A regional training agency equips technical colleges that teach the building of small camera drones. It is tendering for a bare quadcopter frame for 2.5 inch propellers, supplied on a display stand. Trainees fit motors, boards, camera and battery, run the craft to full thrust on a tether, strip it and build it again. Free flight is not part of the course, but a later order may ask for flying frames of the same design. Between courses the bare frame stands on a classroom shelf, pitched nose down as in fast flight, and lifts off by hand.

All use is indoors, with hand tools. A damaged corner must be replaceable without removing the boards. Motor vibration must not spoil the picture.

The maker's shop turns, mills and routes, cuts and bends sheet metal, moulds small plastic parts and prints rigid plastics. Suppliers provide fasteners, castings, sheet and bar, coatings and cut gaskets.

| Need | Target or limit |
|---|---|
| Volume | 500 a year, each with stand |
| Price | 60 euros ex works |
| Bare frame | at most 150 wide, 140 long, 40 mm high |
| Mass with stand | at most 90 g |
| Propellers | 63.5 mm; at least 3 mm clear of each other and, in plan, of the body |
| Thrust | 2.5 N per motor |
| Equipment | 205 g in all: motors 10 g each, battery 1.1 N on top |
| Motor mounting | four M2 on a 9 mm circle |
| Flight controller | 20 × 20 mm, M2 |
| Video transmitter | 20 × 20 mm, M2, or 25.5 × 25.5 mm, M1.6 |
| Camera | 20 mm wide, M2 side screws; tilts 0 to 40° up, moves at least 2 mm fore and aft |
| Stand with bare frame | does not tip on a 15° slope |

# The design

**What loads the frame**

On the tether each motor pulls up with 2.5 N. The battery adds 1.1 N on top. These are small loads. Stiffness, repeated assembly and knocks matter more, and so does the price.

**Where the motors go**

The propellers set the plan. I place the motors 107.2 mm apart across and 71.8 mm fore and aft. Propellers on one side then clear each other by 71.8 − 63.5 = 8.3 mm. The nearest part of the body, the corner of the nose, stays 3.9 mm outside the propeller circle.

A square layout also fits the size limits, but the body needs the full 107 mm across, so the spacing would be 107 mm both ways. Its arms would reach 50 mm from the outer clamp screw instead of 41.7 mm, and bend (50/41.7)³ = 1.7 times as far. The wide layout wins.

**Separate arms in a split floor**

Floor and arms in one piece would need the fewest parts. But it takes a blank of about 133 × 124 mm, and one broken corner scraps it all. Four separate arms need blanks of 69 × 20 mm, about a third of that area, and a trainee can change one.

Two plates must clamp the arm roots, but they need not both run full length. The chin plate runs from the nose to just behind the arm roots; the deck runs from just ahead of them to the tail. They overlap by about 58 mm. Two full plates would add some 40 mm of plate at the tail and 27 mm at the nose. The split also gives the camera 25 mm of clear height, against 20 mm over the deck.

A top plate on eight standoffs closes the body and carries the battery. The boards sit one behind the other, which keeps the frame 33 mm high over its screw heads.

**Laminate chosen by price**

Plates, arms and key are phenolic laminate: 2 mm for the plates, 3 mm for the arms and key. Carbon and epoxy is stiffer and much stronger, but the sheet costs several times as much, and a tethered indoor frame can do without it.

An arm is most stressed where it leaves the clamp, 37 mm from the motor axis and 11 mm wide. Full thrust gives 2.5 × 37 / (11 × 3²/6) = 5.6 MPa. At about 130 MPa the arm breaks, which takes 58 N at the motor. Carbon at 600 MPa would take about 270 N. Flying frames should therefore be cut from carbon sheet to the same outlines.

At 500 frames a year, routing needs no tooling. The windows have corner radii of at least 1.3 mm for the cutter, and the narrow tab slots have small corner reliefs. The outlines of plates and arms are chamfered 0.3 mm on both faces, which costs a second set-up.

**Keeping four arms square**

Each arm has two M3 screws 8.65 mm apart. Its own holes are 3.1 mm, and the outer screw also has play in the plates' 3.2 mm holes. The screws alone would let it swing by 0.2/8.65 of its 41.7 mm reach, about 1 mm at the motor. So the roots butt on the centre line, and a ring-shaped key fills the space between the front and rear pairs. Root and key, and root and root, lie 0.03 mm apart. A knock then passes into the neighbours instead of only into the screws. Arms and key come from one sheet, so that all five clamp alike.

One arm shape serves all four corners, with two turned over. Its clamp holes have lead-ins on both faces.

**Threads in thin plates**

The inner arm screws end in M3 press nuts on the deck. The outer ones run into the middle standoffs. The flight controller's screws enter from below through 4.2 mm holes in the chin plate, pass the key and run up through M2 press nuts to carry the board. A trainee can therefore remove the board without loosening an arm.

The M2 nuts sit in blind seats over a 0.9 mm floor. In a through hole of 3.7 mm, a 3.8 mm screw head would have almost nothing to bear on.

The standoffs are turned 7075 aluminium: 4.7 mm with M3 threads in the middle, 3.5 mm with M2 at nose and tail. The screws under the battery are countersunk.

**A soft grip on the camera**

Two TPU plates stand 19.5 mm apart and squeeze the 20 mm camera. Aluminium brackets would be stiffer, but would pass the motors' vibration straight to the lens. Tabs locate the plates in chin and top plate, and they are 0.3 mm taller than their bay, so they cannot rattle.

A turned aluminium sleeve snaps into a slot in each plate. It turns for tilt, slides 3 mm for reach, and stops the camera screw from crushing the TPU. Our printers take only rigid plastics, so the plates are moulded, both hands in one tool to save cost.

**A stand that lets go**

At 35° nose down, a plain cradle would need friction above tan 35° = 0.70, more than plastic on laminate gives. A screw would need a tool. Instead a printed PETG saddle has a hook that slants aft through a window in the chin plate and laps 1.7 mm over the web behind it. The frame's weight draws it under; a hand lifts it up and aft.

The saddle is glued to a 2.4 mm steel rod, riveted into a stainless disc 55 mm across. At 1.2 mm thick the disc weighs 2,850 mm³ × 7.9 mg = 22.5 g, which keeps the stand's weight low.

**Wires**

The owner fits all wiring. Motor wires run along the arms and in through the open sides. The battery lead leaves through the notch in the tail.

**Assembly and repair**

Press the nuts into the deck. Stand the chin plate on the heads of its four long screws, then drop on arms, key and deck, and spin on the middle standoffs. Turn the core over, drive the inner screws and tighten all eight crosswise. The other standoffs, the camera plates and the top plate follow.

To change an arm, take out its two screws from below, ease the others and draw it outward. The boards stay in place.

**Check against the brief**

- Volume: met by the choice of processes; only the camera plates need a mould.
- Price: not costed; a full costing against the 60 euros must come before release. Phenolic sheet, one arm shape and one camera-plate tool serve it.
- Size: met, 133 × 124 × 33 mm.
- Mass: I aim for 69 g with stand, but the pieces add up to an estimated 78 g, 52 g of it the frame. That is within 90 g; to be weighed.
- Propeller clearance: met, 8.3 mm between propellers and 3.9 mm to the body.
- Thrust: met for the arm's strength, 5.6 MPa against about 130 MPa. A fixing for the tether, which holds 4 × 2.5 = 10 N less the craft's weight of about 2.5 N, isn't in the model yet; its place must be agreed with the buyer.
- Equipment: met. With the battery's 1.1 N midway between standoffs 45.6 mm apart, the top plate's two 3.7 mm edge strips alone see 1.1 × 45.6/4 / (7.4 × 2²/6) = 2.5 MPa.
- Motor, flight controller and transmitter patterns: met, with M2 on a 9 mm circle, M2 at 20 × 20 mm, and M2 at 20 × 20 mm or M1.6 at 25.5 × 25.5 mm.
- Camera: width and 3 mm of reach met. The sleeves turn all round, but whether the camera body clears the frame at 40° depends on its depth; to be tested.
- Vibration in the picture: open. Run-up to full thrust passes the arm's resonance at about 160 × 60 = 9,600 rpm. What the TPU plates let through to the lens must be worked out, then tested.
- Stand: estimated to tip at 25° with the bare frame; to be tested.
- Corner repair: met, two screws out and the others eased, all from below.
- Repeated rebuilding: hex keys fit every screw, but the locking patches wear with reuse. How many rebuilds they last isn't shown; a replacement interval must be set.
- Flying frames: served by the flat outlines, which can be cut from carbon.

Three weak spots remain. The phenolic arm will not survive a crash, so this frame stays on its tether. The arm is also springy: 3 × 8,000 × 22 / 37³ = 10 N/mm, which with a 10 g motor resonates near 160 Hz and may disturb the gyro. This is unsolved: I must still choose between a thicker arm and soft mounts for the board. And with a battery fitted, the stand tips at an estimated 8°, so it is for the bare frame only.

design.py (build123d, millimetres) builds the pieces and their assembly, and ends with product, the parts list, where each made piece names the folder of its shop programs. Its other words: bodies: what moves as one, the first standing still; joins: how the copies of a body hold; joints: a tree, each at 0 in the pose drawn; holds_by: the pair that keeps a setting, or hand, or load; lifts_off: kept on by its weight, or free to be pulled out; stops: copies that meet at the end of a range; order: each copy with the way it comes from, and how far; show: about six seconds of the product at work; set: formed after fitting; comes_out: pulls right out; carries: the load of its use; yearly: how many are made in a year; spec: the ratings, loads, sizes and flows of such a product; tools: tool points with their payload.

FILE: design.py
"""2.5 inch split-deck FPV quadcopter frame, sold bare, on its display stand.

The frame's own axes: x across, y toward the tail, z up from the underside of the arms; the origin is the middle of the four motors.
"""
from math import cos, radians, sin, tan

from build123d import *


# Layers
PLATE = 2.0
ARM = 3.0
BAY = 20.0                      # clear height over the deck
DECK_TOP = ARM + PLATE
ROOF = DECK_TOP + BAY           # clear height of the camera bay
BUTT = 0.03                     # gap between the arm roots and the key: they bear on each other before the screws do
EDGE_CHAMFER = 0.3              # round the outline of every plate and arm, on both faces

# Holes
M1_6_CLEAR, M2_CLEAR, M3_CLEAR = 1.7, 2.1, 3.2
ARM_HOLE = 3.1                  # close on the two M3 screws that aim an arm
FLUSH_HEAD, FLUSH_RIM = 6.0, 0.2    # head of a DIN 7991 M3 screw, and its straight rim
FLUSH_UNDER = 0.05              # the heads lie this far under the battery's seat
SINK_D = FLUSH_HEAD + 2 * (FLUSH_RIM + FLUSH_UNDER)
SEAT_D, SEAT_DEEP = 6.2, 0.5    # spot faces under the chin plate, so that the arm screws fill their nuts
LEAD_IN, EDGE_BREAK = 0.3, 0.15
DRILL_POINT = 118
THREAD_PITCH = {2: 0.4, 3: 0.5}
NOSE_POST = (16, -47)
MIDDLE_POST = (14, 22.8)
TAIL_POST = (10, 65)
ARM_SCREW = (6, 19.5)
STACK = 20                      # flight controller, 20 x 20 M2 pattern
STACK_ACCESS = 4.2              # passes the head of an M2 stack screw, which seats on the deck's underside
VIDEO_Y = 44.2
VIDEO_PATTERNS = ((20, M2_CLEAR), (25.5, M1_6_CLEAR))   # video transmitter, 20 x 20 M2 and 25.5 x 25.5 M1.6 patterns

# Arm
ARM_ANGLE = 18.3
ARM_REACH = 41.7                # middle standoff to motor axis
MOTOR_RELIEF = 4.4              # clears the motor's shaft clip
MOTOR_CIRCLES = (9, 12)         # 4 x M2 on the 9 mm motor circle; the two slots reach the 12 mm circle
ROOT_Y = 12.8                   # where the arm roots bear on the key
TONGUE = 3.0                    # the key's tongue between two roots

# Camera plates and sleeves
CAMERA_GAP = 19.5               # grips a 20 mm HD camera, which hangs by its upper M2 side holes
CHEEK = 2.5
CHEEK_SQUEEZE = 0.3             # the plates are taller than the bay, so that they can't rattle
DRAFT = 1
TAB_Y, TAB_LONG, TAB_THICK = -37.9, 4.6, 2.2
TAB_PLAY = 0.2
TAB_RELIEF = 1.1                # corner reliefs of the tab slots
CAMERA_Y, CAMERA_Z = -40.1, 16
CAMERA_TRAVEL = 3.0
SLEEVE_SET = -0.4               # the sleeves stand this far from the middle of their slots
BOSS_R, BOSS_HIGH, BOSS_LAND = 5.7, 1.5, 0.2
RECESS = 1.2
SLEEVE_D, SLEEVE_LONG = 4.0, 3.6
FLANGE_D, FLANGE_PLAY = 6.4, 0.4
SLEEVE_SINK = 3.8               # 90 degree seat for the camera's M2 screw
NECK_D, NECK_LONG = 3.4, 1.2    # the bead behind the neck keeps the sleeve in its plate
SLEEVE_GRIP = 0.3               # the slot is narrower than the neck, so that the TPU holds it where it is set
BEAD_PLAY = 0.2

THIN_POST, THICK_POST = 3.5, 4.7
POSTS = {"Nose standoff": (THIN_POST, ROOF, 2), "Middle standoff": (THICK_POST, BAY, 3), "Tail standoff": (THIN_POST, BAY, 2)}     # diameter, length, thread
POST_THREAD = {2: 5.0, 3: 7.0}  # tapped depth by thread size
POST_DRILL = {2: (1.6, 6.0), 3: (2.5, 8.0)}     # tap drill and its depth
NUT_D, NUT_HIGH = 5.6, 1.5      # broaching nuts of the KFS2 pattern
NUT_HOLE = {2: 3.7, 3: 4.2}     # by thread size
NUT_SHANK_LONG = {2: 1.0, 3: 1.5}
STACK_FLOOR = 0.9               # the M2 nuts sit in blind seats: a stack screw's head clamps this floor against the nut's flange
NUT_BITE = 0.08                 # the knurl's crests are nearly 0.5 over the hole and cut their own grooves; drawn as a plain, tight shank
END_SCREW, FLUSH_SCREW, ARM_SCREW_LONG, CLAMP_SCREW_LONG = 6, 8, 8, 12      # screw lengths

# Stand
PITCH = 35                      # nose down
BASE_D, BASE_THICK = 55, 1.2
ROD_D = 2.4
SPIGOT_D, RIVET_D = 1.9, 2.7    # the rod is riveted into a countersink under the base
SPIGOT_PLAY = 0.1               # in its hole, until riveting swells it
SEAT_Z = 65                     # floor to the middle of the frame's underside
SADDLE_DEEP, SADDLE_LAND = 7, 1
SPINE_WIDE, SPINE_FRONT, SPINE_REAR = 5.2, -27, 3.2     # runs between the arm screws, to ahead of where a laden frame's weight falls
WING_WIDE, WING_FRONT, WING_REAR = 16, -14.5, -7.5
SOCKET_END, SOCKET_PLAY = 2.2, 0.3                      # the rod ends this far under the frame
HOOK_ANGLE = 35                 # the hook rises aft at this angle to the plates, so that the frame's weight draws it under
HOOK_HIGH, HOOK_PLAY = 4.4, 0.2
HOOK_TIP = -1.4                 # where it ends, over the web between the stack windows
HOOK_RIDGE = 3.4                # its top is bevelled to this width, and finds the window from 2 mm aside
ROD_LONG = SEAT_Z - SOCKET_END


def both_sides(half):
    """The corners of an outline that is symmetric about x = 0, from those of its +x half."""
    return half + [(-x, y, r) for x, y, r in reversed(half) if x]


def on_arm(x, y, *radius):
    """A place in the frame as the rear left arm has it: from the motor axis, along the arm and across it."""
    a, dx, dy = radians(ARM_ANGLE), x - MIDDLE_POST[0], y - MIDDLE_POST[1]
    return dx * cos(a) + dy * sin(a) - ARM_REACH, dy * cos(a) - dx * sin(a), *radius


def pair(at):
    return [(side * at[0], at[1]) for side in (1, -1)]


def four(at):
    return pair(at) + pair((at[0], -at[1]))


OVER = Rot(180, 0, 0)
ROOT_HOLES = [on_arm(*MIDDLE_POST), on_arm(*ARM_SCREW)]
STACK_HOLES = four((STACK / 2, STACK / 2))
NUT_SEATS = {3: four(ARM_SCREW), 2: STACK_HOLES}
TAB_SLOTS = pair(((CAMERA_GAP + TAB_THICK - TAB_PLAY) / 2, TAB_Y))

# Outlines: corners as (x, y, radius). Those of the three plates are the edge of the flat face, inside the chamfer.
TOP_EDGE = both_sides([(7.6, -41.2, 13), (13.9, -50.3, 3), (19.8, -49.9, 2.8), (16.3, -38, 28), (16.1, -29, 14), (18.8, -22.6, 6.5), (12.2, -11.8, 18),
                       (12.2, 11.6, 18), (19.2, 22.8, 6.5), (11.7, 35, 18), (11.7, 57.5, 30), (13.4, 67.2, 2.3), (7.4, 68.4, 1.8), (5.2, 60.7, 3)])
LATTICE_Y, LATTICE_PITCH = 10.5, 21.1
LATTICE_DIAMOND = [(-2.9, 8.2, 1.6), (-4.5, -1.3, 2.5), (2.9, -8.2, 1.6), (4.5, 1.3, 2.5)]
LATTICE_END = [(2.9, -8.2, 1.6), (4.8, 4.4, 1.7), (-4.9, 4.4, 2), (-4.1, -1.3, 2.5)]
LATTICE_SIDE, LATTICE_SIDE_Y = [(-1.6, 0, 1.7), (-8.2, 6.5, 1.6), (-8.9, 0, 25), (-8.2, -6.5, 1.6)], 12.7

WAIST = [(18.9, -22.5, 6), (14.5, -15.7, 6), (14.6, -8.3, 4), (11.6, -4.5, 7), (11.6, 4.5, 7), (14.6, 8.3, 4), (14.5, 15.7, 6), (18.9, 22.5, 6)]
DECK_EDGE = both_sides([(0, -26, 40), (16.3, -28.9, 2), *WAIST, (12.8, 39.5, 30), (12.8, 53, 4), (16.2, 56.5, 2.8), (13.2, 60.7, 4),
                        (13.2, 67.3, 2), (7.2, 68.7, 1.8), (5.4, 63.3, 3.5)])
STACK_WINDOW = both_sides([(0, 2.3, 2), (4.6, 6.9, 3), (3.2, 13, 2.2)])
STACK_SIDE = [(2.4, 0, 1.8), (8.3, -5.8, 1.5), (9.1, 0, 20), (8.3, 5.8, 1.5)]
VIDEO_WINDOW = both_sides([(0, 2, 2), (5.7, 7.5, 3), (4, 14.9, 3)])
VIDEO_SIDE = [(2.3, 0, 1.8), (8.6, -6, 1.6), (9.3, 0, 20), (8.6, 6, 1.6)]

CHIN_EDGE = both_sides([(5.8, -55.3, 5), (11, -51.3, 12), (18.4, -50.1, 2.5), (19.4, -46.3, 3), (14.3, -38, 18), *WAIST,
                        (16.3, 28.9, 2), (0, 26, 40)])          # the rear end repeats the deck's front end
CHIN_WINDOW = both_sides([(5.3, -48, 2.8), (5.9, -39.3, 4), (0, -33.3, 2)])
CHIN_SIDE = [(1.6, -30.3, 1.3), (7.7, -36, 1.3), (7.7, -26.6, 1.3)]

PAD = [(-11.5, 3.9, 18), (-3.6, 7.9, 2.7), (-0.9, 6.8, 2.8), (9.9, 10.3, 2.9), (11.7, 7, 1.5)]
ARM_ROOT = [(BUTT / 2, 25.2, 0.5), (BUTT / 2, ROOT_Y + TONGUE, 0.5), (TONGUE + BUTT / 2, ROOT_Y, 1.5), (11, ROOT_Y, 1)]
ARM_EDGE = [*(on_arm(*corner) for corner in ARM_ROOT), on_arm(20.6, 19.2, 30), *((x, -y, r) for x, y, r in PAD), (5.6, 0, 5), *reversed(PAD)]

# The key lies between the front and the rear arm roots and passes the stack screws
KEY_Y = ROOT_Y - BUTT
KEY_CORNER = [(10.3, 4.5, 8), (11, 7.7, 0.6), (7.7, 7.7, 2.2), (7.7, KEY_Y, 0.8), (TONGUE, KEY_Y, 1.2)]
KEY_EDGE = both_sides([(0, -KEY_Y - TONGUE, 1), *((x, -y, r) for x, y, r in reversed(KEY_CORNER)), *KEY_CORNER, (0, KEY_Y + TONGUE, 1)])
KEY_INSIDE = 9
KEY_WINDOW = both_sides([(4.6, -KEY_INSIDE, 1.5), (8, -4.8, 1.5), (8, 4.8, 1.5), (4.6, KEY_INSIDE, 1.5)])

# The camera plate's corners, in the frame's y and z
CHEEK_HIGH = ROOF + CHEEK_SQUEEZE
CHEEK_EDGE = [(-44.2, 0), (-31.4, 0), (-31.4, 11), (-36.4, CAMERA_Z), (-31.4, 21), (-31.4, CHEEK_HIGH), (-43.6, CHEEK_HIGH), (-46.7, 18.5), (-47.2, 15)]
CHEEK_RECESS = [(-42.3, 2, 1.5), (-33.5, 2, 1.8), (-33.5, 7.9, 1.5), (-43.4, 7.9, 1.5)]

# The sleeve's outside as (radius, z), from the flange to the bead
SLEEVE_PROFILE = [(FLANGE_D / 2, 0), (FLANGE_D / 2, -BOSS_HIGH), (NECK_D / 2, -BOSS_HIGH), (NECK_D / 2, -BOSS_HIGH - NECK_LONG),
                  (SLEEVE_D / 2, -BOSS_HIGH - NECK_LONG - (SLEEVE_D - NECK_D) / 2), (SLEEVE_D / 2, LEAD_IN - SLEEVE_LONG), (SLEEVE_D / 2 - LEAD_IN, -SLEEVE_LONG)]


def rounded(corners):
    """A face inside straight lines, with a radius at each corner."""
    with BuildSketch(mode=Mode.PRIVATE) as face:
        with BuildLine():
            FilletPolyline([c[:2] for c in corners], radius=[c[2] for c in corners], close=True)
        make_face()
    return face.sketch


def tab_slot():
    with BuildSketch(mode=Mode.PRIVATE) as slot:
        Rectangle(TAB_THICK, TAB_LONG)
        with GridLocations(0, TAB_LONG - TAB_RELIEF, 1, 2):
            SlotCenterToCenter(TAB_THICK, TAB_RELIEF)
    return slot.sketch


def stack_windows():
    """The four windows under the flight controller, alike in deck and chin plate."""
    with BuildSketch(mode=Mode.PRIVATE) as windows:
        with PolarLocations(0, 2):
            add([rounded(STACK_WINDOW), rounded(STACK_SIDE)])
    return windows.sketch


def rims(piece):
    """The edges round the two faces of a flat piece."""
    faces = piece.faces().sort_by(Axis.Z)
    return faces[0].outer_wire().edges() + faces[-1].outer_wire().edges()


def led_in_hole(d, deep=None):
    """A hole with a chamfer at the mouth that its screw or nut comes in by"""
    CounterSinkHole(d / 2, d / 2 + LEAD_IN, deep, counter_sink_angle=90)


def make_top_plate():
    with BuildPart() as plate:
        with BuildSketch():
            add(rounded(TOP_EDGE))
            offset(amount=EDGE_CHAMFER)
            with Locations((0, LATTICE_Y)):
                with GridLocations(0, LATTICE_PITCH, 1, 3):
                    add(rounded(LATTICE_DIAMOND), mode=Mode.SUBTRACT)
                with PolarLocations(0, 2):
                    with Locations((0, 2 * LATTICE_PITCH)):
                        add(rounded(LATTICE_END), mode=Mode.SUBTRACT)
                    with Locations([(0, LATTICE_SIDE_Y + k * LATTICE_PITCH) for k in range(-2, 2)]):
                        add(rounded(LATTICE_SIDE), mode=Mode.SUBTRACT)
            with Locations(TAB_SLOTS):
                add(tab_slot(), mode=Mode.SUBTRACT)
        extrude(amount=PLATE)
        chamfer(rims(plate), EDGE_CHAMFER)
        with Locations(Plane.XY.offset(PLATE)):
            with Locations(pair(NOSE_POST) + pair(TAIL_POST)):
                led_in_hole(M2_CLEAR)
            with Locations(four(MIDDLE_POST)):
                CounterSinkHole(M3_CLEAR / 2, SINK_D / 2, counter_sink_angle=90)
    return plate.part


def make_deck():
    with BuildPart() as deck:
        with BuildSketch():
            add(rounded(DECK_EDGE))
            offset(amount=EDGE_CHAMFER)
            add(stack_windows(), mode=Mode.SUBTRACT)
            with Locations((0, VIDEO_Y)), PolarLocations(0, 2):
                add([rounded(VIDEO_WINDOW), rounded(VIDEO_SIDE)], mode=Mode.SUBTRACT)
        extrude(amount=PLATE)
        chamfer(rims(deck), EDGE_CHAMFER)
        with Locations(Plane.XY.offset(PLATE)):
            for pitch, d in VIDEO_PATTERNS:
                with Locations((0, VIDEO_Y)), GridLocations(pitch, pitch, 2, 2):
                    Hole(d / 2)
            with Locations(NUT_SEATS[3]):
                led_in_hole(NUT_HOLE[3])
            with Locations(NUT_SEATS[2]):
                led_in_hole(NUT_HOLE[2], PLATE - STACK_FLOOR)
                Hole(M2_CLEAR / 2)
        with Locations([Pos(*at) * OVER for at in four(MIDDLE_POST)]):
            led_in_hole(M3_CLEAR)
        with Locations([Pos(*at) * OVER for at in pair(TAIL_POST)]):
            led_in_hole(M2_CLEAR)
    return deck.part


def make_chin_plate():
    """Lies underside up, as it is routed."""
    with BuildPart() as chin:
        with BuildSketch():
            add(rounded(CHIN_EDGE))
            offset(amount=EDGE_CHAMFER)
            add([stack_windows(), rounded(CHIN_WINDOW)], mode=Mode.SUBTRACT)
            for side in (1, -1):
                add(rounded([(side * x, y, r) for x, y, r in CHIN_SIDE[::side]]), mode=Mode.SUBTRACT)
            with Locations(TAB_SLOTS):
                add(tab_slot(), mode=Mode.SUBTRACT)
        extrude(amount=PLATE)
        chamfer(rims(chin), EDGE_CHAMFER)
        with Locations(Plane.XY.offset(PLATE)):
            with Locations(four(MIDDLE_POST)):
                led_in_hole(M3_CLEAR)
            with Locations(four(ARM_SCREW)):
                Hole(SEAT_D / 2, SEAT_DEEP)
                with Locations((0, 0, -SEAT_DEEP)):
                    led_in_hole(M3_CLEAR)
            with Locations(pair(NOSE_POST)):
                led_in_hole(M2_CLEAR)
            with Locations(STACK_HOLES):
                Hole(STACK_ACCESS / 2)
    return chin.part


def make_arm():
    """One arm serves all four corners: two of them are turned over."""
    small, large = (d / 2 for d in MOTOR_CIRCLES)
    with BuildPart() as arm:
        with BuildSketch():
            add(rounded(ARM_EDGE))
            with PolarLocations((small + large) / 2, 2, -45, 180):
                SlotCenterToCenter(large - small, M2_CLEAR, mode=Mode.SUBTRACT)
        extrude(amount=ARM)
        chamfer(rims(arm), EDGE_CHAMFER)
        with Locations(Plane.XY.offset(ARM)):
            Hole(MOTOR_RELIEF / 2)
            with PolarLocations(small, 2, 135, 180):
                Hole(M2_CLEAR / 2)
        with Locations(ROOT_HOLES), Locations(Pos(0, 0, ARM), OVER):
            led_in_hole(ARM_HOLE)
    return arm.part


def make_key():
    with BuildPart() as key:
        with BuildSketch():
            add(rounded(KEY_EDGE))
            add(rounded(KEY_WINDOW), mode=Mode.SUBTRACT)
        extrude(amount=ARM)
    return key.part


def standoff(d, length, size):
    """A round pillar, tapped at both ends."""
    core, deep = POST_DRILL[size]
    with BuildPart() as post:
        Cylinder(d / 2, length, align=(Align.CENTER, Align.CENTER, Align.MIN))
        chamfer(post.edges().filter_by(GeomType.CIRCLE), EDGE_BREAK)
        with BuildSketch(Plane.XZ):
            point = deep + core / 2 / tan(radians(DRILL_POINT / 2))
            bore = Polygon((0, 0), (size / 2 + EDGE_BREAK, 0), (size / 2, EDGE_BREAK), (size / 2, POST_THREAD[size]), (core / 2, POST_THREAD[size]),
                           (core / 2, deep), (0, point), align=None)
            mirror(bore, Plane.XZ.offset(-length / 2))
        revolve(axis=Axis.Z, mode=Mode.SUBTRACT)
    return post.part


def make_nose_standoff():
    return standoff(*POSTS["Nose standoff"])


def make_middle_standoff():
    return standoff(*POSTS["Middle standoff"])


def make_tail_standoff():
    return standoff(*POSTS["Tail standoff"])


def make_left_camera_plate():
    """Lies on its inner face: x is the frame's y, and y the frame's z."""
    with BuildPart() as cheek:
        with BuildSketch():
            Polygon(*CHEEK_EDGE, align=None)
            with Locations((CAMERA_Y, CAMERA_Z)):
                SlotCenterToCenter(CAMERA_TRAVEL, 2 * (BOSS_R + BOSS_LAND))
        extrude(amount=CHEEK, taper=DRAFT)
        with BuildSketch() as tabs:
            with Locations((TAB_Y, ROOF / 2)):
                Rectangle(TAB_LONG - TAB_PLAY, ROOF + 2 * PLATE)
            chamfer(tabs.vertices(), LEAD_IN)
        extrude(amount=TAB_THICK - TAB_PLAY, taper=DRAFT)
        with BuildSketch(Plane.XY.offset(CHEEK)), Locations((CAMERA_Y, CAMERA_Z)):
            SlotCenterToCenter(CAMERA_TRAVEL, 2 * BOSS_R)
        extrude(amount=BOSS_HIGH, taper=45)
        with BuildSketch(Plane.XY.offset(CHEEK)), Locations((CAMERA_Y, CAMERA_Z)):
            SlotCenterToCenter(CAMERA_TRAVEL, FLANGE_D + FLANGE_PLAY)
        extrude(amount=BOSS_HIGH, taper=-DRAFT, mode=Mode.SUBTRACT)
        with BuildSketch(), Locations((CAMERA_Y, CAMERA_Z)):
            SlotOverall(CAMERA_TRAVEL + NECK_D, NECK_D - SLEEVE_GRIP)
        extrude(amount=CHEEK, mode=Mode.SUBTRACT)
        ramp = (SLEEVE_D + BEAD_PLAY - NECK_D + SLEEVE_GRIP) / 2
        with BuildSketch(Plane.XY.offset(CHEEK - NECK_LONG - ramp)) as bead_room, Locations((CAMERA_Y, CAMERA_Z)):
            SlotCenterToCenter(CAMERA_TRAVEL, SLEEVE_D + BEAD_PLAY)
        extrude(amount=ramp, taper=45, mode=Mode.SUBTRACT)
        extrude(bead_room.sketch, amount=-CHEEK, mode=Mode.SUBTRACT)
        with BuildSketch(Plane.XY.offset(CHEEK)):
            add(rounded(CHEEK_RECESS))
        extrude(amount=RECESS, dir=(0, 0, -1), taper=45, mode=Mode.SUBTRACT)
    return cheek.part


def make_right_camera_plate():
    with BuildPart() as cheek:
        add(make_left_camera_plate())
        mirror(about=Plane.YZ, mode=Mode.REPLACE)
    return cheek.part


def make_camera_sleeve():
    """The flange's outer face is z = 0."""
    with BuildPart() as sleeve:
        with BuildSketch(Plane.XZ):
            Polygon((0, 0), *SLEEVE_PROFILE, (0, -SLEEVE_LONG), align=None)
        revolve(axis=Axis.Z)
        CounterSinkHole(M2_CLEAR / 2, SLEEVE_SINK / 2, counter_sink_angle=90)
    return sleeve.part


def make_stand_base():
    with BuildPart() as base:
        with BuildSketch():
            Circle(BASE_D / 2)
        extrude(amount=BASE_THICK)
        with Locations(Location((0, 0, 0), (180, 0, 0))):
            CounterSinkHole(SPIGOT_D / 2, RIVET_D / 2, counter_sink_angle=90)
    return base.part


def rod_with_end(end):
    """end: the outline of the spigot as (radius, z), from its tip to the last corner below the shoulder."""
    r = ROD_D / 2
    with BuildPart() as rod:
        with BuildSketch(Plane.XZ):
            Polygon((0, end[0][1]), *end, (end[-1][0], BASE_THICK), (r, BASE_THICK), (r, ROD_LONG - LEAD_IN), (r - LEAD_IN, ROD_LONG), (0, ROD_LONG), align=None)
        revolve(axis=Axis.Z)
    return rod.part


def make_stand_rod():
    return rod_with_end([(RIVET_D / 2, 0), (SPIGOT_D / 2, (RIVET_D - SPIGOT_D) / 2)])


def make_stand_saddle():
    """The head of the rod; the frame lies on z = 0. Its hook passes the chin plate's front stack window and laps over the web behind it"""
    lean, rise = SADDLE_DEEP * tan(radians(PITCH)), radians(HOOK_ANGLE)
    run = PLATE / tan(rise)         # how far the hook goes aft on its way through the chin plate
    with BuildPart() as saddle:
        with BuildSketch(Plane.YZ):
            Polygon((SPINE_FRONT, 0), (SPINE_FRONT, -SADDLE_LAND), (SPINE_FRONT + lean, -SADDLE_DEEP),
                    (SPINE_REAR - lean, -SADDLE_DEEP), (SPINE_REAR, -SADDLE_LAND), (SPINE_REAR, 0), align=None)
        extrude(amount=SPINE_WIDE / 2, both=True)
        with BuildSketch(Plane.XZ.offset(-WING_REAR)):
            Polygon((-WING_WIDE / 2, 0), (-WING_WIDE / 2, -SADDLE_LAND), (-SPINE_WIDE / 2, -SADDLE_DEEP),
                    (SPINE_WIDE / 2, -SADDLE_DEEP), (WING_WIDE / 2, -SADDLE_LAND), (WING_WIDE / 2, 0), align=None)
        extrude(amount=WING_REAR - WING_FRONT)
        with BuildSketch():
            add(rounded(STACK_WINDOW), rotation=180)
            with Locations((0, -run)):
                add(rounded(STACK_WINDOW), rotation=180, mode=Mode.INTERSECT)
            split(bisect_by=Plane.XZ.offset(KEY_INSIDE + run), keep=Keep.BOTTOM)
            offset(amount=-HOOK_PLAY)
        extrude(amount=HOOK_HIGH / sin(rise), dir=(0, cos(rise), sin(rise)))
        with BuildSketch(Plane.XZ):
            bevel = Polygon((HOOK_RIDGE / 2, HOOK_HIGH), (HOOK_RIDGE / 2 + HOOK_HIGH - PLATE, PLATE), (HOOK_RIDGE / 2 + HOOK_HIGH - PLATE, HOOK_HIGH), align=None)
            mirror(bevel, Plane.YZ)
        extrude(amount=-SPINE_FRONT, both=True, mode=Mode.SUBTRACT)
        with Locations((0, HOOK_TIP, PLATE)):
            Box(WING_WIDE, HOOK_HIGH, HOOK_HIGH, align=(Align.CENTER, Align.MIN, Align.MIN), mode=Mode.SUBTRACT)
        with BuildSketch(Plane.XY.rotated((-PITCH, 0, 0)).offset(-SOCKET_END)):
            Circle((ROD_D + SOCKET_PLAY) / 2)
        extrude(amount=-2 * SADDLE_DEEP, mode=Mode.SUBTRACT)
    return saddle.part


def press_nut(size):
    with BuildPart() as nut:
        Cylinder(NUT_D / 2, NUT_HIGH, align=(Align.CENTER, Align.CENTER, Align.MIN))
        Cylinder((NUT_HOLE[size] + NUT_BITE) / 2, NUT_SHANK_LONG[size], align=(Align.CENTER, Align.CENTER, Align.MAX))
        chamfer(nut.edges().filter_by(GeomType.CIRCLE).sort_by(Axis.Z)[-1], EDGE_BREAK)
        Hole(size / 2)
    return nut.part


def make_arm_nut():
    return press_nut(3)


def make_stack_nut():
    return press_nut(2)


def socket_screw(head, d, length, key, key_deep):
    """head: its outline as (radius, z), from the shank to the top."""
    top = head[-1][1]
    with BuildPart() as screw:
        with BuildSketch(Plane.XZ):
            Polygon((0, -length), (0.4 * d, -length), (d / 2, 0.1 * d - length), *head, (0, top), align=None)
        revolve(axis=Axis.Z)
        with BuildSketch(Plane.XY.offset(top)):
            RegularPolygon(key / 2, 6, major_radius=False, rotation=30)
        extrude(amount=-key_deep, mode=Mode.SUBTRACT)
    return screw.part


def button_screw(length):
    """ISO 7380 M3."""
    with BuildPart() as screw:
        with BuildSketch(Plane.XZ):
            with BuildLine():
                Polyline((1.2, 1.65), (0, 1.65), (0, -length), (1.2, -length), (1.5, 0.3 - length), (1.5, 0), (2.85, 0), (2.85, 0.25))
                RadiusArc((2.85, 0.25), (1.2, 1.65), -3)
            make_face()
        revolve(axis=Axis.Z)
        with BuildSketch(Plane.XY.offset(1.65)):
            RegularPolygon(1, 6, major_radius=False)
        extrude(amount=-1.04, mode=Mode.SUBTRACT)
    return screw.part


def make_end_screw():
    """ISO 4762 M2 x 6."""
    return socket_screw([(1, 0), (1.9, 0), (1.9, 1.8), (1.75, 2)], 2, END_SCREW, 1.5, 1.1)


def make_flush_screw():
    """DIN 7991 M3 x 8; z = 0 is the rim of its cone."""
    return socket_screw([(1.5, 1.5 - FLUSH_HEAD / 2), (FLUSH_HEAD / 2, 0), (FLUSH_HEAD / 2, FLUSH_RIM)], 3, FLUSH_SCREW - FLUSH_RIM, 2, 1.2)


def make_arm_screw():
    return button_screw(ARM_SCREW_LONG)


def make_clamp_screw():
    return button_screw(CLAMP_SCREW_LONG)


# The frame on its stand
FRAME = Pos(0, 0, SEAT_Z) * Rot(PITCH, 0, 0) * Pos(0, 0, PLATE)
MOTOR_AXIS = Pos(*MIDDLE_POST) * Rot(0, 0, ARM_ANGLE) * Pos(ARM_REACH, 0)
LEFT_CHEEK = Plane.YZ.offset(CAMERA_GAP / 2).location
RIGHT_CHEEK = Plane((-CAMERA_GAP / 2, 0, 0), x_dir=(0, -1, 0), z_dir=(-1, 0, 0)).location
SLEEVE_AT = (CAMERA_GAP / 2 + CHEEK + BOSS_HIGH, CAMERA_Y + SLEEVE_SET)


def placed(places, z):
    return [FRAME * Pos(x, y, z) for x, y in places]


def point(x, y, z):
    return list((FRAME * Pos(x, y, z)).position)


def copies(name, first, last):
    return [f"{name}-{k}" for k in range(first, last + 1)]


if __name__ == "__main__":
    arm, sleeve, arm_nut, stack_nut = make_arm(), make_camera_sleeve(), make_arm_nut(), make_stack_nut()
    nose_post, middle_post, tail_post = make_nose_standoff(), make_middle_standoff(), make_tail_standoff()
    end_screw, flush_screw, arm_screw, clamp_screw = make_end_screw(), make_flush_screw(), make_arm_screw(), make_clamp_screw()
    assembly = Compound(children=[
        Pos(0, 0, 0) * make_stand_base(),  # Stand base-1
        Pos(0, 0, 0) * make_stand_rod(),  # Stand rod-1
        FRAME * Pos(0, 0, -PLATE) * make_stand_saddle(),  # Stand saddle-1
        FRAME * Rot(0, 180, 0) * make_chin_plate(),  # Chin plate-1
        FRAME * make_key(),  # Key-1
        FRAME * MOTOR_AXIS * arm,  # Arm-1
        FRAME * Pos(0, 0, ARM) * Rot(0, 180, 0) * MOTOR_AXIS * arm,  # Arm-2
        FRAME * Pos(0, 0, ARM) * OVER * MOTOR_AXIS * arm,  # Arm-3
        FRAME * Rot(0, 0, 180) * MOTOR_AXIS * arm,  # Arm-4
        FRAME * Pos(0, 0, ARM) * make_deck(),  # Deck-1
        FRAME * Pos(0, 0, ROOF) * make_top_plate(),  # Top plate-1
        *[at * arm_nut for at in placed(NUT_SEATS[3], DECK_TOP)],  # Arm nut
        *[at * stack_nut for at in placed(NUT_SEATS[2], DECK_TOP)],  # Stack nut
        *[at * nose_post for at in placed(pair(NOSE_POST), 0)],  # Nose standoff
        *[at * middle_post for at in placed(four(MIDDLE_POST), DECK_TOP)],  # Middle standoff
        *[at * tail_post for at in placed(pair(TAIL_POST), DECK_TOP)],  # Tail standoff
        FRAME * LEFT_CHEEK * make_left_camera_plate(),  # Left camera plate-1
        FRAME * RIGHT_CHEEK * make_right_camera_plate(),  # Right camera plate-1
        *[at * Rot(0, turn, 0) * sleeve for at, turn in zip(placed(pair(SLEEVE_AT), CAMERA_Z), (90, -90))],  # Camera sleeve
        *[at * OVER * arm_screw for at in placed(four(ARM_SCREW), SEAT_DEEP - PLATE)],  # Arm screw
        *[at * OVER * clamp_screw for at in placed(four(MIDDLE_POST), -PLATE)],  # Clamp screw
        *[at * OVER * end_screw for at in placed(pair(NOSE_POST), -PLATE) + placed(pair(TAIL_POST), ARM)],  # End screw
        *[at * end_screw for at in placed(pair(NOSE_POST) + pair(TAIL_POST), ROOF + PLATE)],  # End screw
        *[at * flush_screw for at in placed(four(MIDDLE_POST), ROOF + PLATE - FLUSH_RIM - FLUSH_UNDER)],  # Flush screw
    ])

UP = [0, -sin(radians(PITCH)), cos(radians(PITCH))]
DOWN = [-v for v in UP]
AFT = [0, cos(radians(PITCH)), sin(radians(PITCH))]
UNHOOK = [0, cos(radians(PITCH + HOOK_ANGLE)), sin(radians(PITCH + HOOK_ANGLE))]
LAMINATE = "3K twill carbon and epoxy, 0/90 lay-up, 55 GPa and 600 MPa in bending"      # the sheet that a frame to be flown is cut from
CARBON = {"material": "phenolic laminate", "finish": "#4b4b4d plastic"}
BRIGHT = {"material": "stainless steel 304", "finish": "stainless steel"}
SLEEVE_RANGE = [-CAMERA_TRAVEL / 2 - SLEEVE_SET, CAMERA_TRAVEL / 2 - SLEEVE_SET]
CAMERA_SIDES = (("left", 1, "Camera sleeve-1", "Left camera plate-1"), ("right", -1, "Camera sleeve-2", "Right camera plate-1"))


def tapped(name):
    _, length, size = POSTS[name]
    return [{"male": False, "d": size, "pitch": THREAD_PITCH[size], "from": [0, 0, end], "to": [0, 0, end + way * POST_THREAD[size]]} for end, way in ((0, 1), (length, -1))]


def nut_thread(size):
    return [{"male": False, "d": size, "pitch": THREAD_PITCH[size], "from": [0, 0, NUT_HIGH], "to": [0, 0, -NUT_SHANK_LONG[size]]}]


def camera_move(reach, tilt):
    return {f"{side} camera pivot.{how}": value for side, *_ in CAMERA_SIDES for how, value in (("slide", reach), ("turn", tilt))}


# The frame is sold without motors, camera, boards and battery, so it has no drives and no cables.
product = {
    "name": "2.5 inch split-deck FPV quadcopter frame on its display stand",
    "yearly": 500,
    "pieces": {
        "Top plate": {"folder": "top_plate", **CARBON},
        "Deck": {"folder": "deck", **CARBON},
        "Chin plate": {"folder": "chin_plate", **CARBON},
        "Arm": {"folder": "arm", **CARBON},
        "Key": {"folder": "key", **CARBON},
        **{name: {"folder": name.lower().replace(" ", "_"), "material": "aluminium 7075-T6", "finish": "#242426 anodised", "threads": tapped(name)} for name in POSTS},
        "Left camera plate": {"folder": "left_camera_plate", "material": "TPU", "finish": "#07502c plastic"},
        "Right camera plate": {"folder": "right_camera_plate", "material": "TPU", "finish": "#07502c plastic"},
        "Camera sleeve": {"folder": "camera_sleeve", "material": "aluminium 6061-T6", "finish": "aluminium"},
        "Stand base": {"folder": "stand_base", "material": "stainless steel 304", "finish": "stainless steel"},
        "Stand rod": {"folder": "stand_rod", "material": "structural steel S355", "finish": "blackened steel", "set": True},
        "Stand saddle": {"folder": "stand_saddle", "material": "PETG", "finish": "black plastic"},
        "Arm nut": {"bought": "knurled broaching press nut KFS2-M3", **BRIGHT, "threads": nut_thread(3)},
        "Stack nut": {"bought": f"knurled broaching press nut M2, KFS2 pattern with {NUT_SHANK_LONG[2]:g} mm shank", **BRIGHT, "threads": nut_thread(2)},
        "End screw": {"bought": f"ISO4762 M2x{END_SCREW} with locking patch", **BRIGHT},
        "Arm screw": {"bought": f"ISO7380 M3x{ARM_SCREW_LONG} with locking patch", **BRIGHT},
        "Clamp screw": {"bought": f"ISO7380 M3x{CLAMP_SCREW_LONG} with locking patch", **BRIGHT},
        "Flush screw": {"bought": f"DIN 7991 countersunk socket screw M3 x {FLUSH_SCREW} with locking patch", **BRIGHT,
                        "threads": [{"male": True, "d": 3, "pitch": THREAD_PITCH[3], "from": [0, 0, 1.5 - FLUSH_HEAD / 2], "to": [0, 0, FLUSH_RIM - FLUSH_SCREW]}]},
    },
    "bodies": {
        "stand": ["Stand base-1", "Stand rod-1", "Stand saddle-1"],
        "airframe": ["Chin plate-1", "Key-1", "Deck-1", "Top plate-1", "Left camera plate-1", "Right camera plate-1", *copies("End screw", 1, 8),
                     *copies("Nose standoff", 1, 2), *copies("Tail standoff", 1, 2),
                     *(c for name in ("Arm", "Arm nut", "Stack nut", "Middle standoff", "Arm screw", "Clamp screw", "Flush screw") for c in copies(name, 1, 4))],
        **{f"{side} sleeve": [sleeve_copy] for side, _, sleeve_copy, _ in CAMERA_SIDES},
    },
    "joins": [
        *([nut, "Deck-1", "press"] for nut in copies("Arm nut", 1, 4) + copies("Stack nut", 1, 4)),
        ["Stand rod-1", "Stand base-1", "stake"],
        ["Stand saddle-1", "Stand rod-1", "glue"],
    ],
    "joints": [
        # No axis of the aircraft: a hand draws the frame up and aft off the saddle's hook, and carries it from there on
        {"name": "off the stand", "type": "slide", "on": "stand", "moves": "airframe", "at": point(0, 0, -PLATE), "axis": UNHOOK, "range": [0, 40],
         "comes_out": True, "lifts_off": True, "holds_by": "hand"},
        # Each sleeve is snapped through its plate and turns all round. The owner's camera ties the two into one axis, tilts 0 to 40 degrees, and is clamped by its own screws
        *({"name": f"{side} camera pivot", "type": "turn-slide", "on": "airframe", "moves": f"{side} sleeve", "at": point(sign * SLEEVE_AT[0], SLEEVE_AT[1], CAMERA_Z),
           "axis": AFT, "about": [-1, 0, 0], "range": SLEEVE_RANGE, "holds_by": [sleeve_copy, cheek]} for side, sign, sleeve_copy, cheek in CAMERA_SIDES),
    ],
    "stops": [{"joint": f"{side} camera pivot.slide", "at": end, "between": [sleeve_copy, cheek]} for side, _, sleeve_copy, cheek in CAMERA_SIDES for end in SLEEVE_RANGE],
    "order": [
        {"put": ["Stand base-1"]},
        {"put": ["Stand rod-1"], "from": [0, 0, 1], "travel": 10},
        {"put": ["Stand saddle-1"], "from": [0, 0, 1], "travel": 15},
        {"group": "deck", "steps": [
            {"put": ["Deck-1"]},
            {"put": copies("Arm nut", 1, 4) + copies("Stack nut", 1, 4), "from": UP, "travel": 10}]},
        *({"group": f"{side} camera mount", "steps": [
            {"put": [cheek]},
            {"put": [sleeve_copy], "from": [sign, 0, 0], "travel": 10}]} for side, sign, sleeve_copy, cheek in CAMERA_SIDES),
        # The core is stacked from above on the four long screws, whose heads stand on the bench: they pilot arms, deck and standoffs, and the key clocks the arms.
        {"group": "frame", "steps": [
            {"put": ["Chin plate-1"]},
            {"put": copies("Clamp screw", 1, 4), "from": DOWN, "travel": 20},
            *({"put": [arm_copy], "from": UP, "travel": 15} for arm_copy in copies("Arm", 1, 4)),
            {"put": ["Key-1"], "from": UP, "travel": 15},
            {"put": ["@deck"], "from": UP, "travel": 15},
            {"put": copies("Middle standoff", 1, 4), "from": UP, "travel": 10},
            {"put": copies("Arm screw", 1, 4), "from": DOWN, "travel": 15},
            {"put": copies("End screw", 1, 4), "from": DOWN, "travel": 15},
            {"put": copies("Nose standoff", 1, 2) + copies("Tail standoff", 1, 2), "from": UP, "travel": 30},
            {"put": ["@left camera mount"], "from": UP, "travel": 30},
            {"put": ["@right camera mount"], "from": UP, "travel": 30},
            {"put": ["Top plate-1"], "from": UP, "travel": 15},
            {"put": copies("Flush screw", 1, 4), "from": UP, "travel": 15},
            {"put": copies("End screw", 5, 8), "from": UP, "travel": 15}]},
        {"put": ["@frame"], "from": UNHOOK, "travel": 40},
    ],
    "show": [
        {"move": camera_move(SLEEVE_RANGE[1], 0), "seconds": 0.8},
        {"move": camera_move(SLEEVE_RANGE[0], 40), "seconds": 1.2},
        {"move": {"off the stand": 40}, "seconds": 1.6},
        {"move": {"off the stand": 0}, "seconds": 1.6},
        {"move": camera_move(0, 0), "seconds": 0.8},
    ],
    "tools": [{"on": "Top plate-1", "at": point(0, 0, ROOF + PLATE), "payload_kg": 0.205}],
    "carries": [{"on": ["Top plate-1"], "newtons": 1.1}],      # the 650 mAh 6S pack
    "spec": {
        "grams": 69,
        "loads": [{"on": arm_copy, "newtons": 2.5, "way": UP, "at": point(*motor, ARM)} for arm_copy, motor in zip(copies("Arm", 1, 4), four(tuple(MOTOR_AXIS.position)))],     # full thrust of a 2.5 inch rotor, estimated
        "mates": [["Deck-1", f"holes {pitch}"] for pitch, _ in VIDEO_PATTERNS] + [[arm_copy, f"PCD {MOTOR_CIRCLES[0]}"] for arm_copy in copies("Arm", 1, 4)],
    },
}
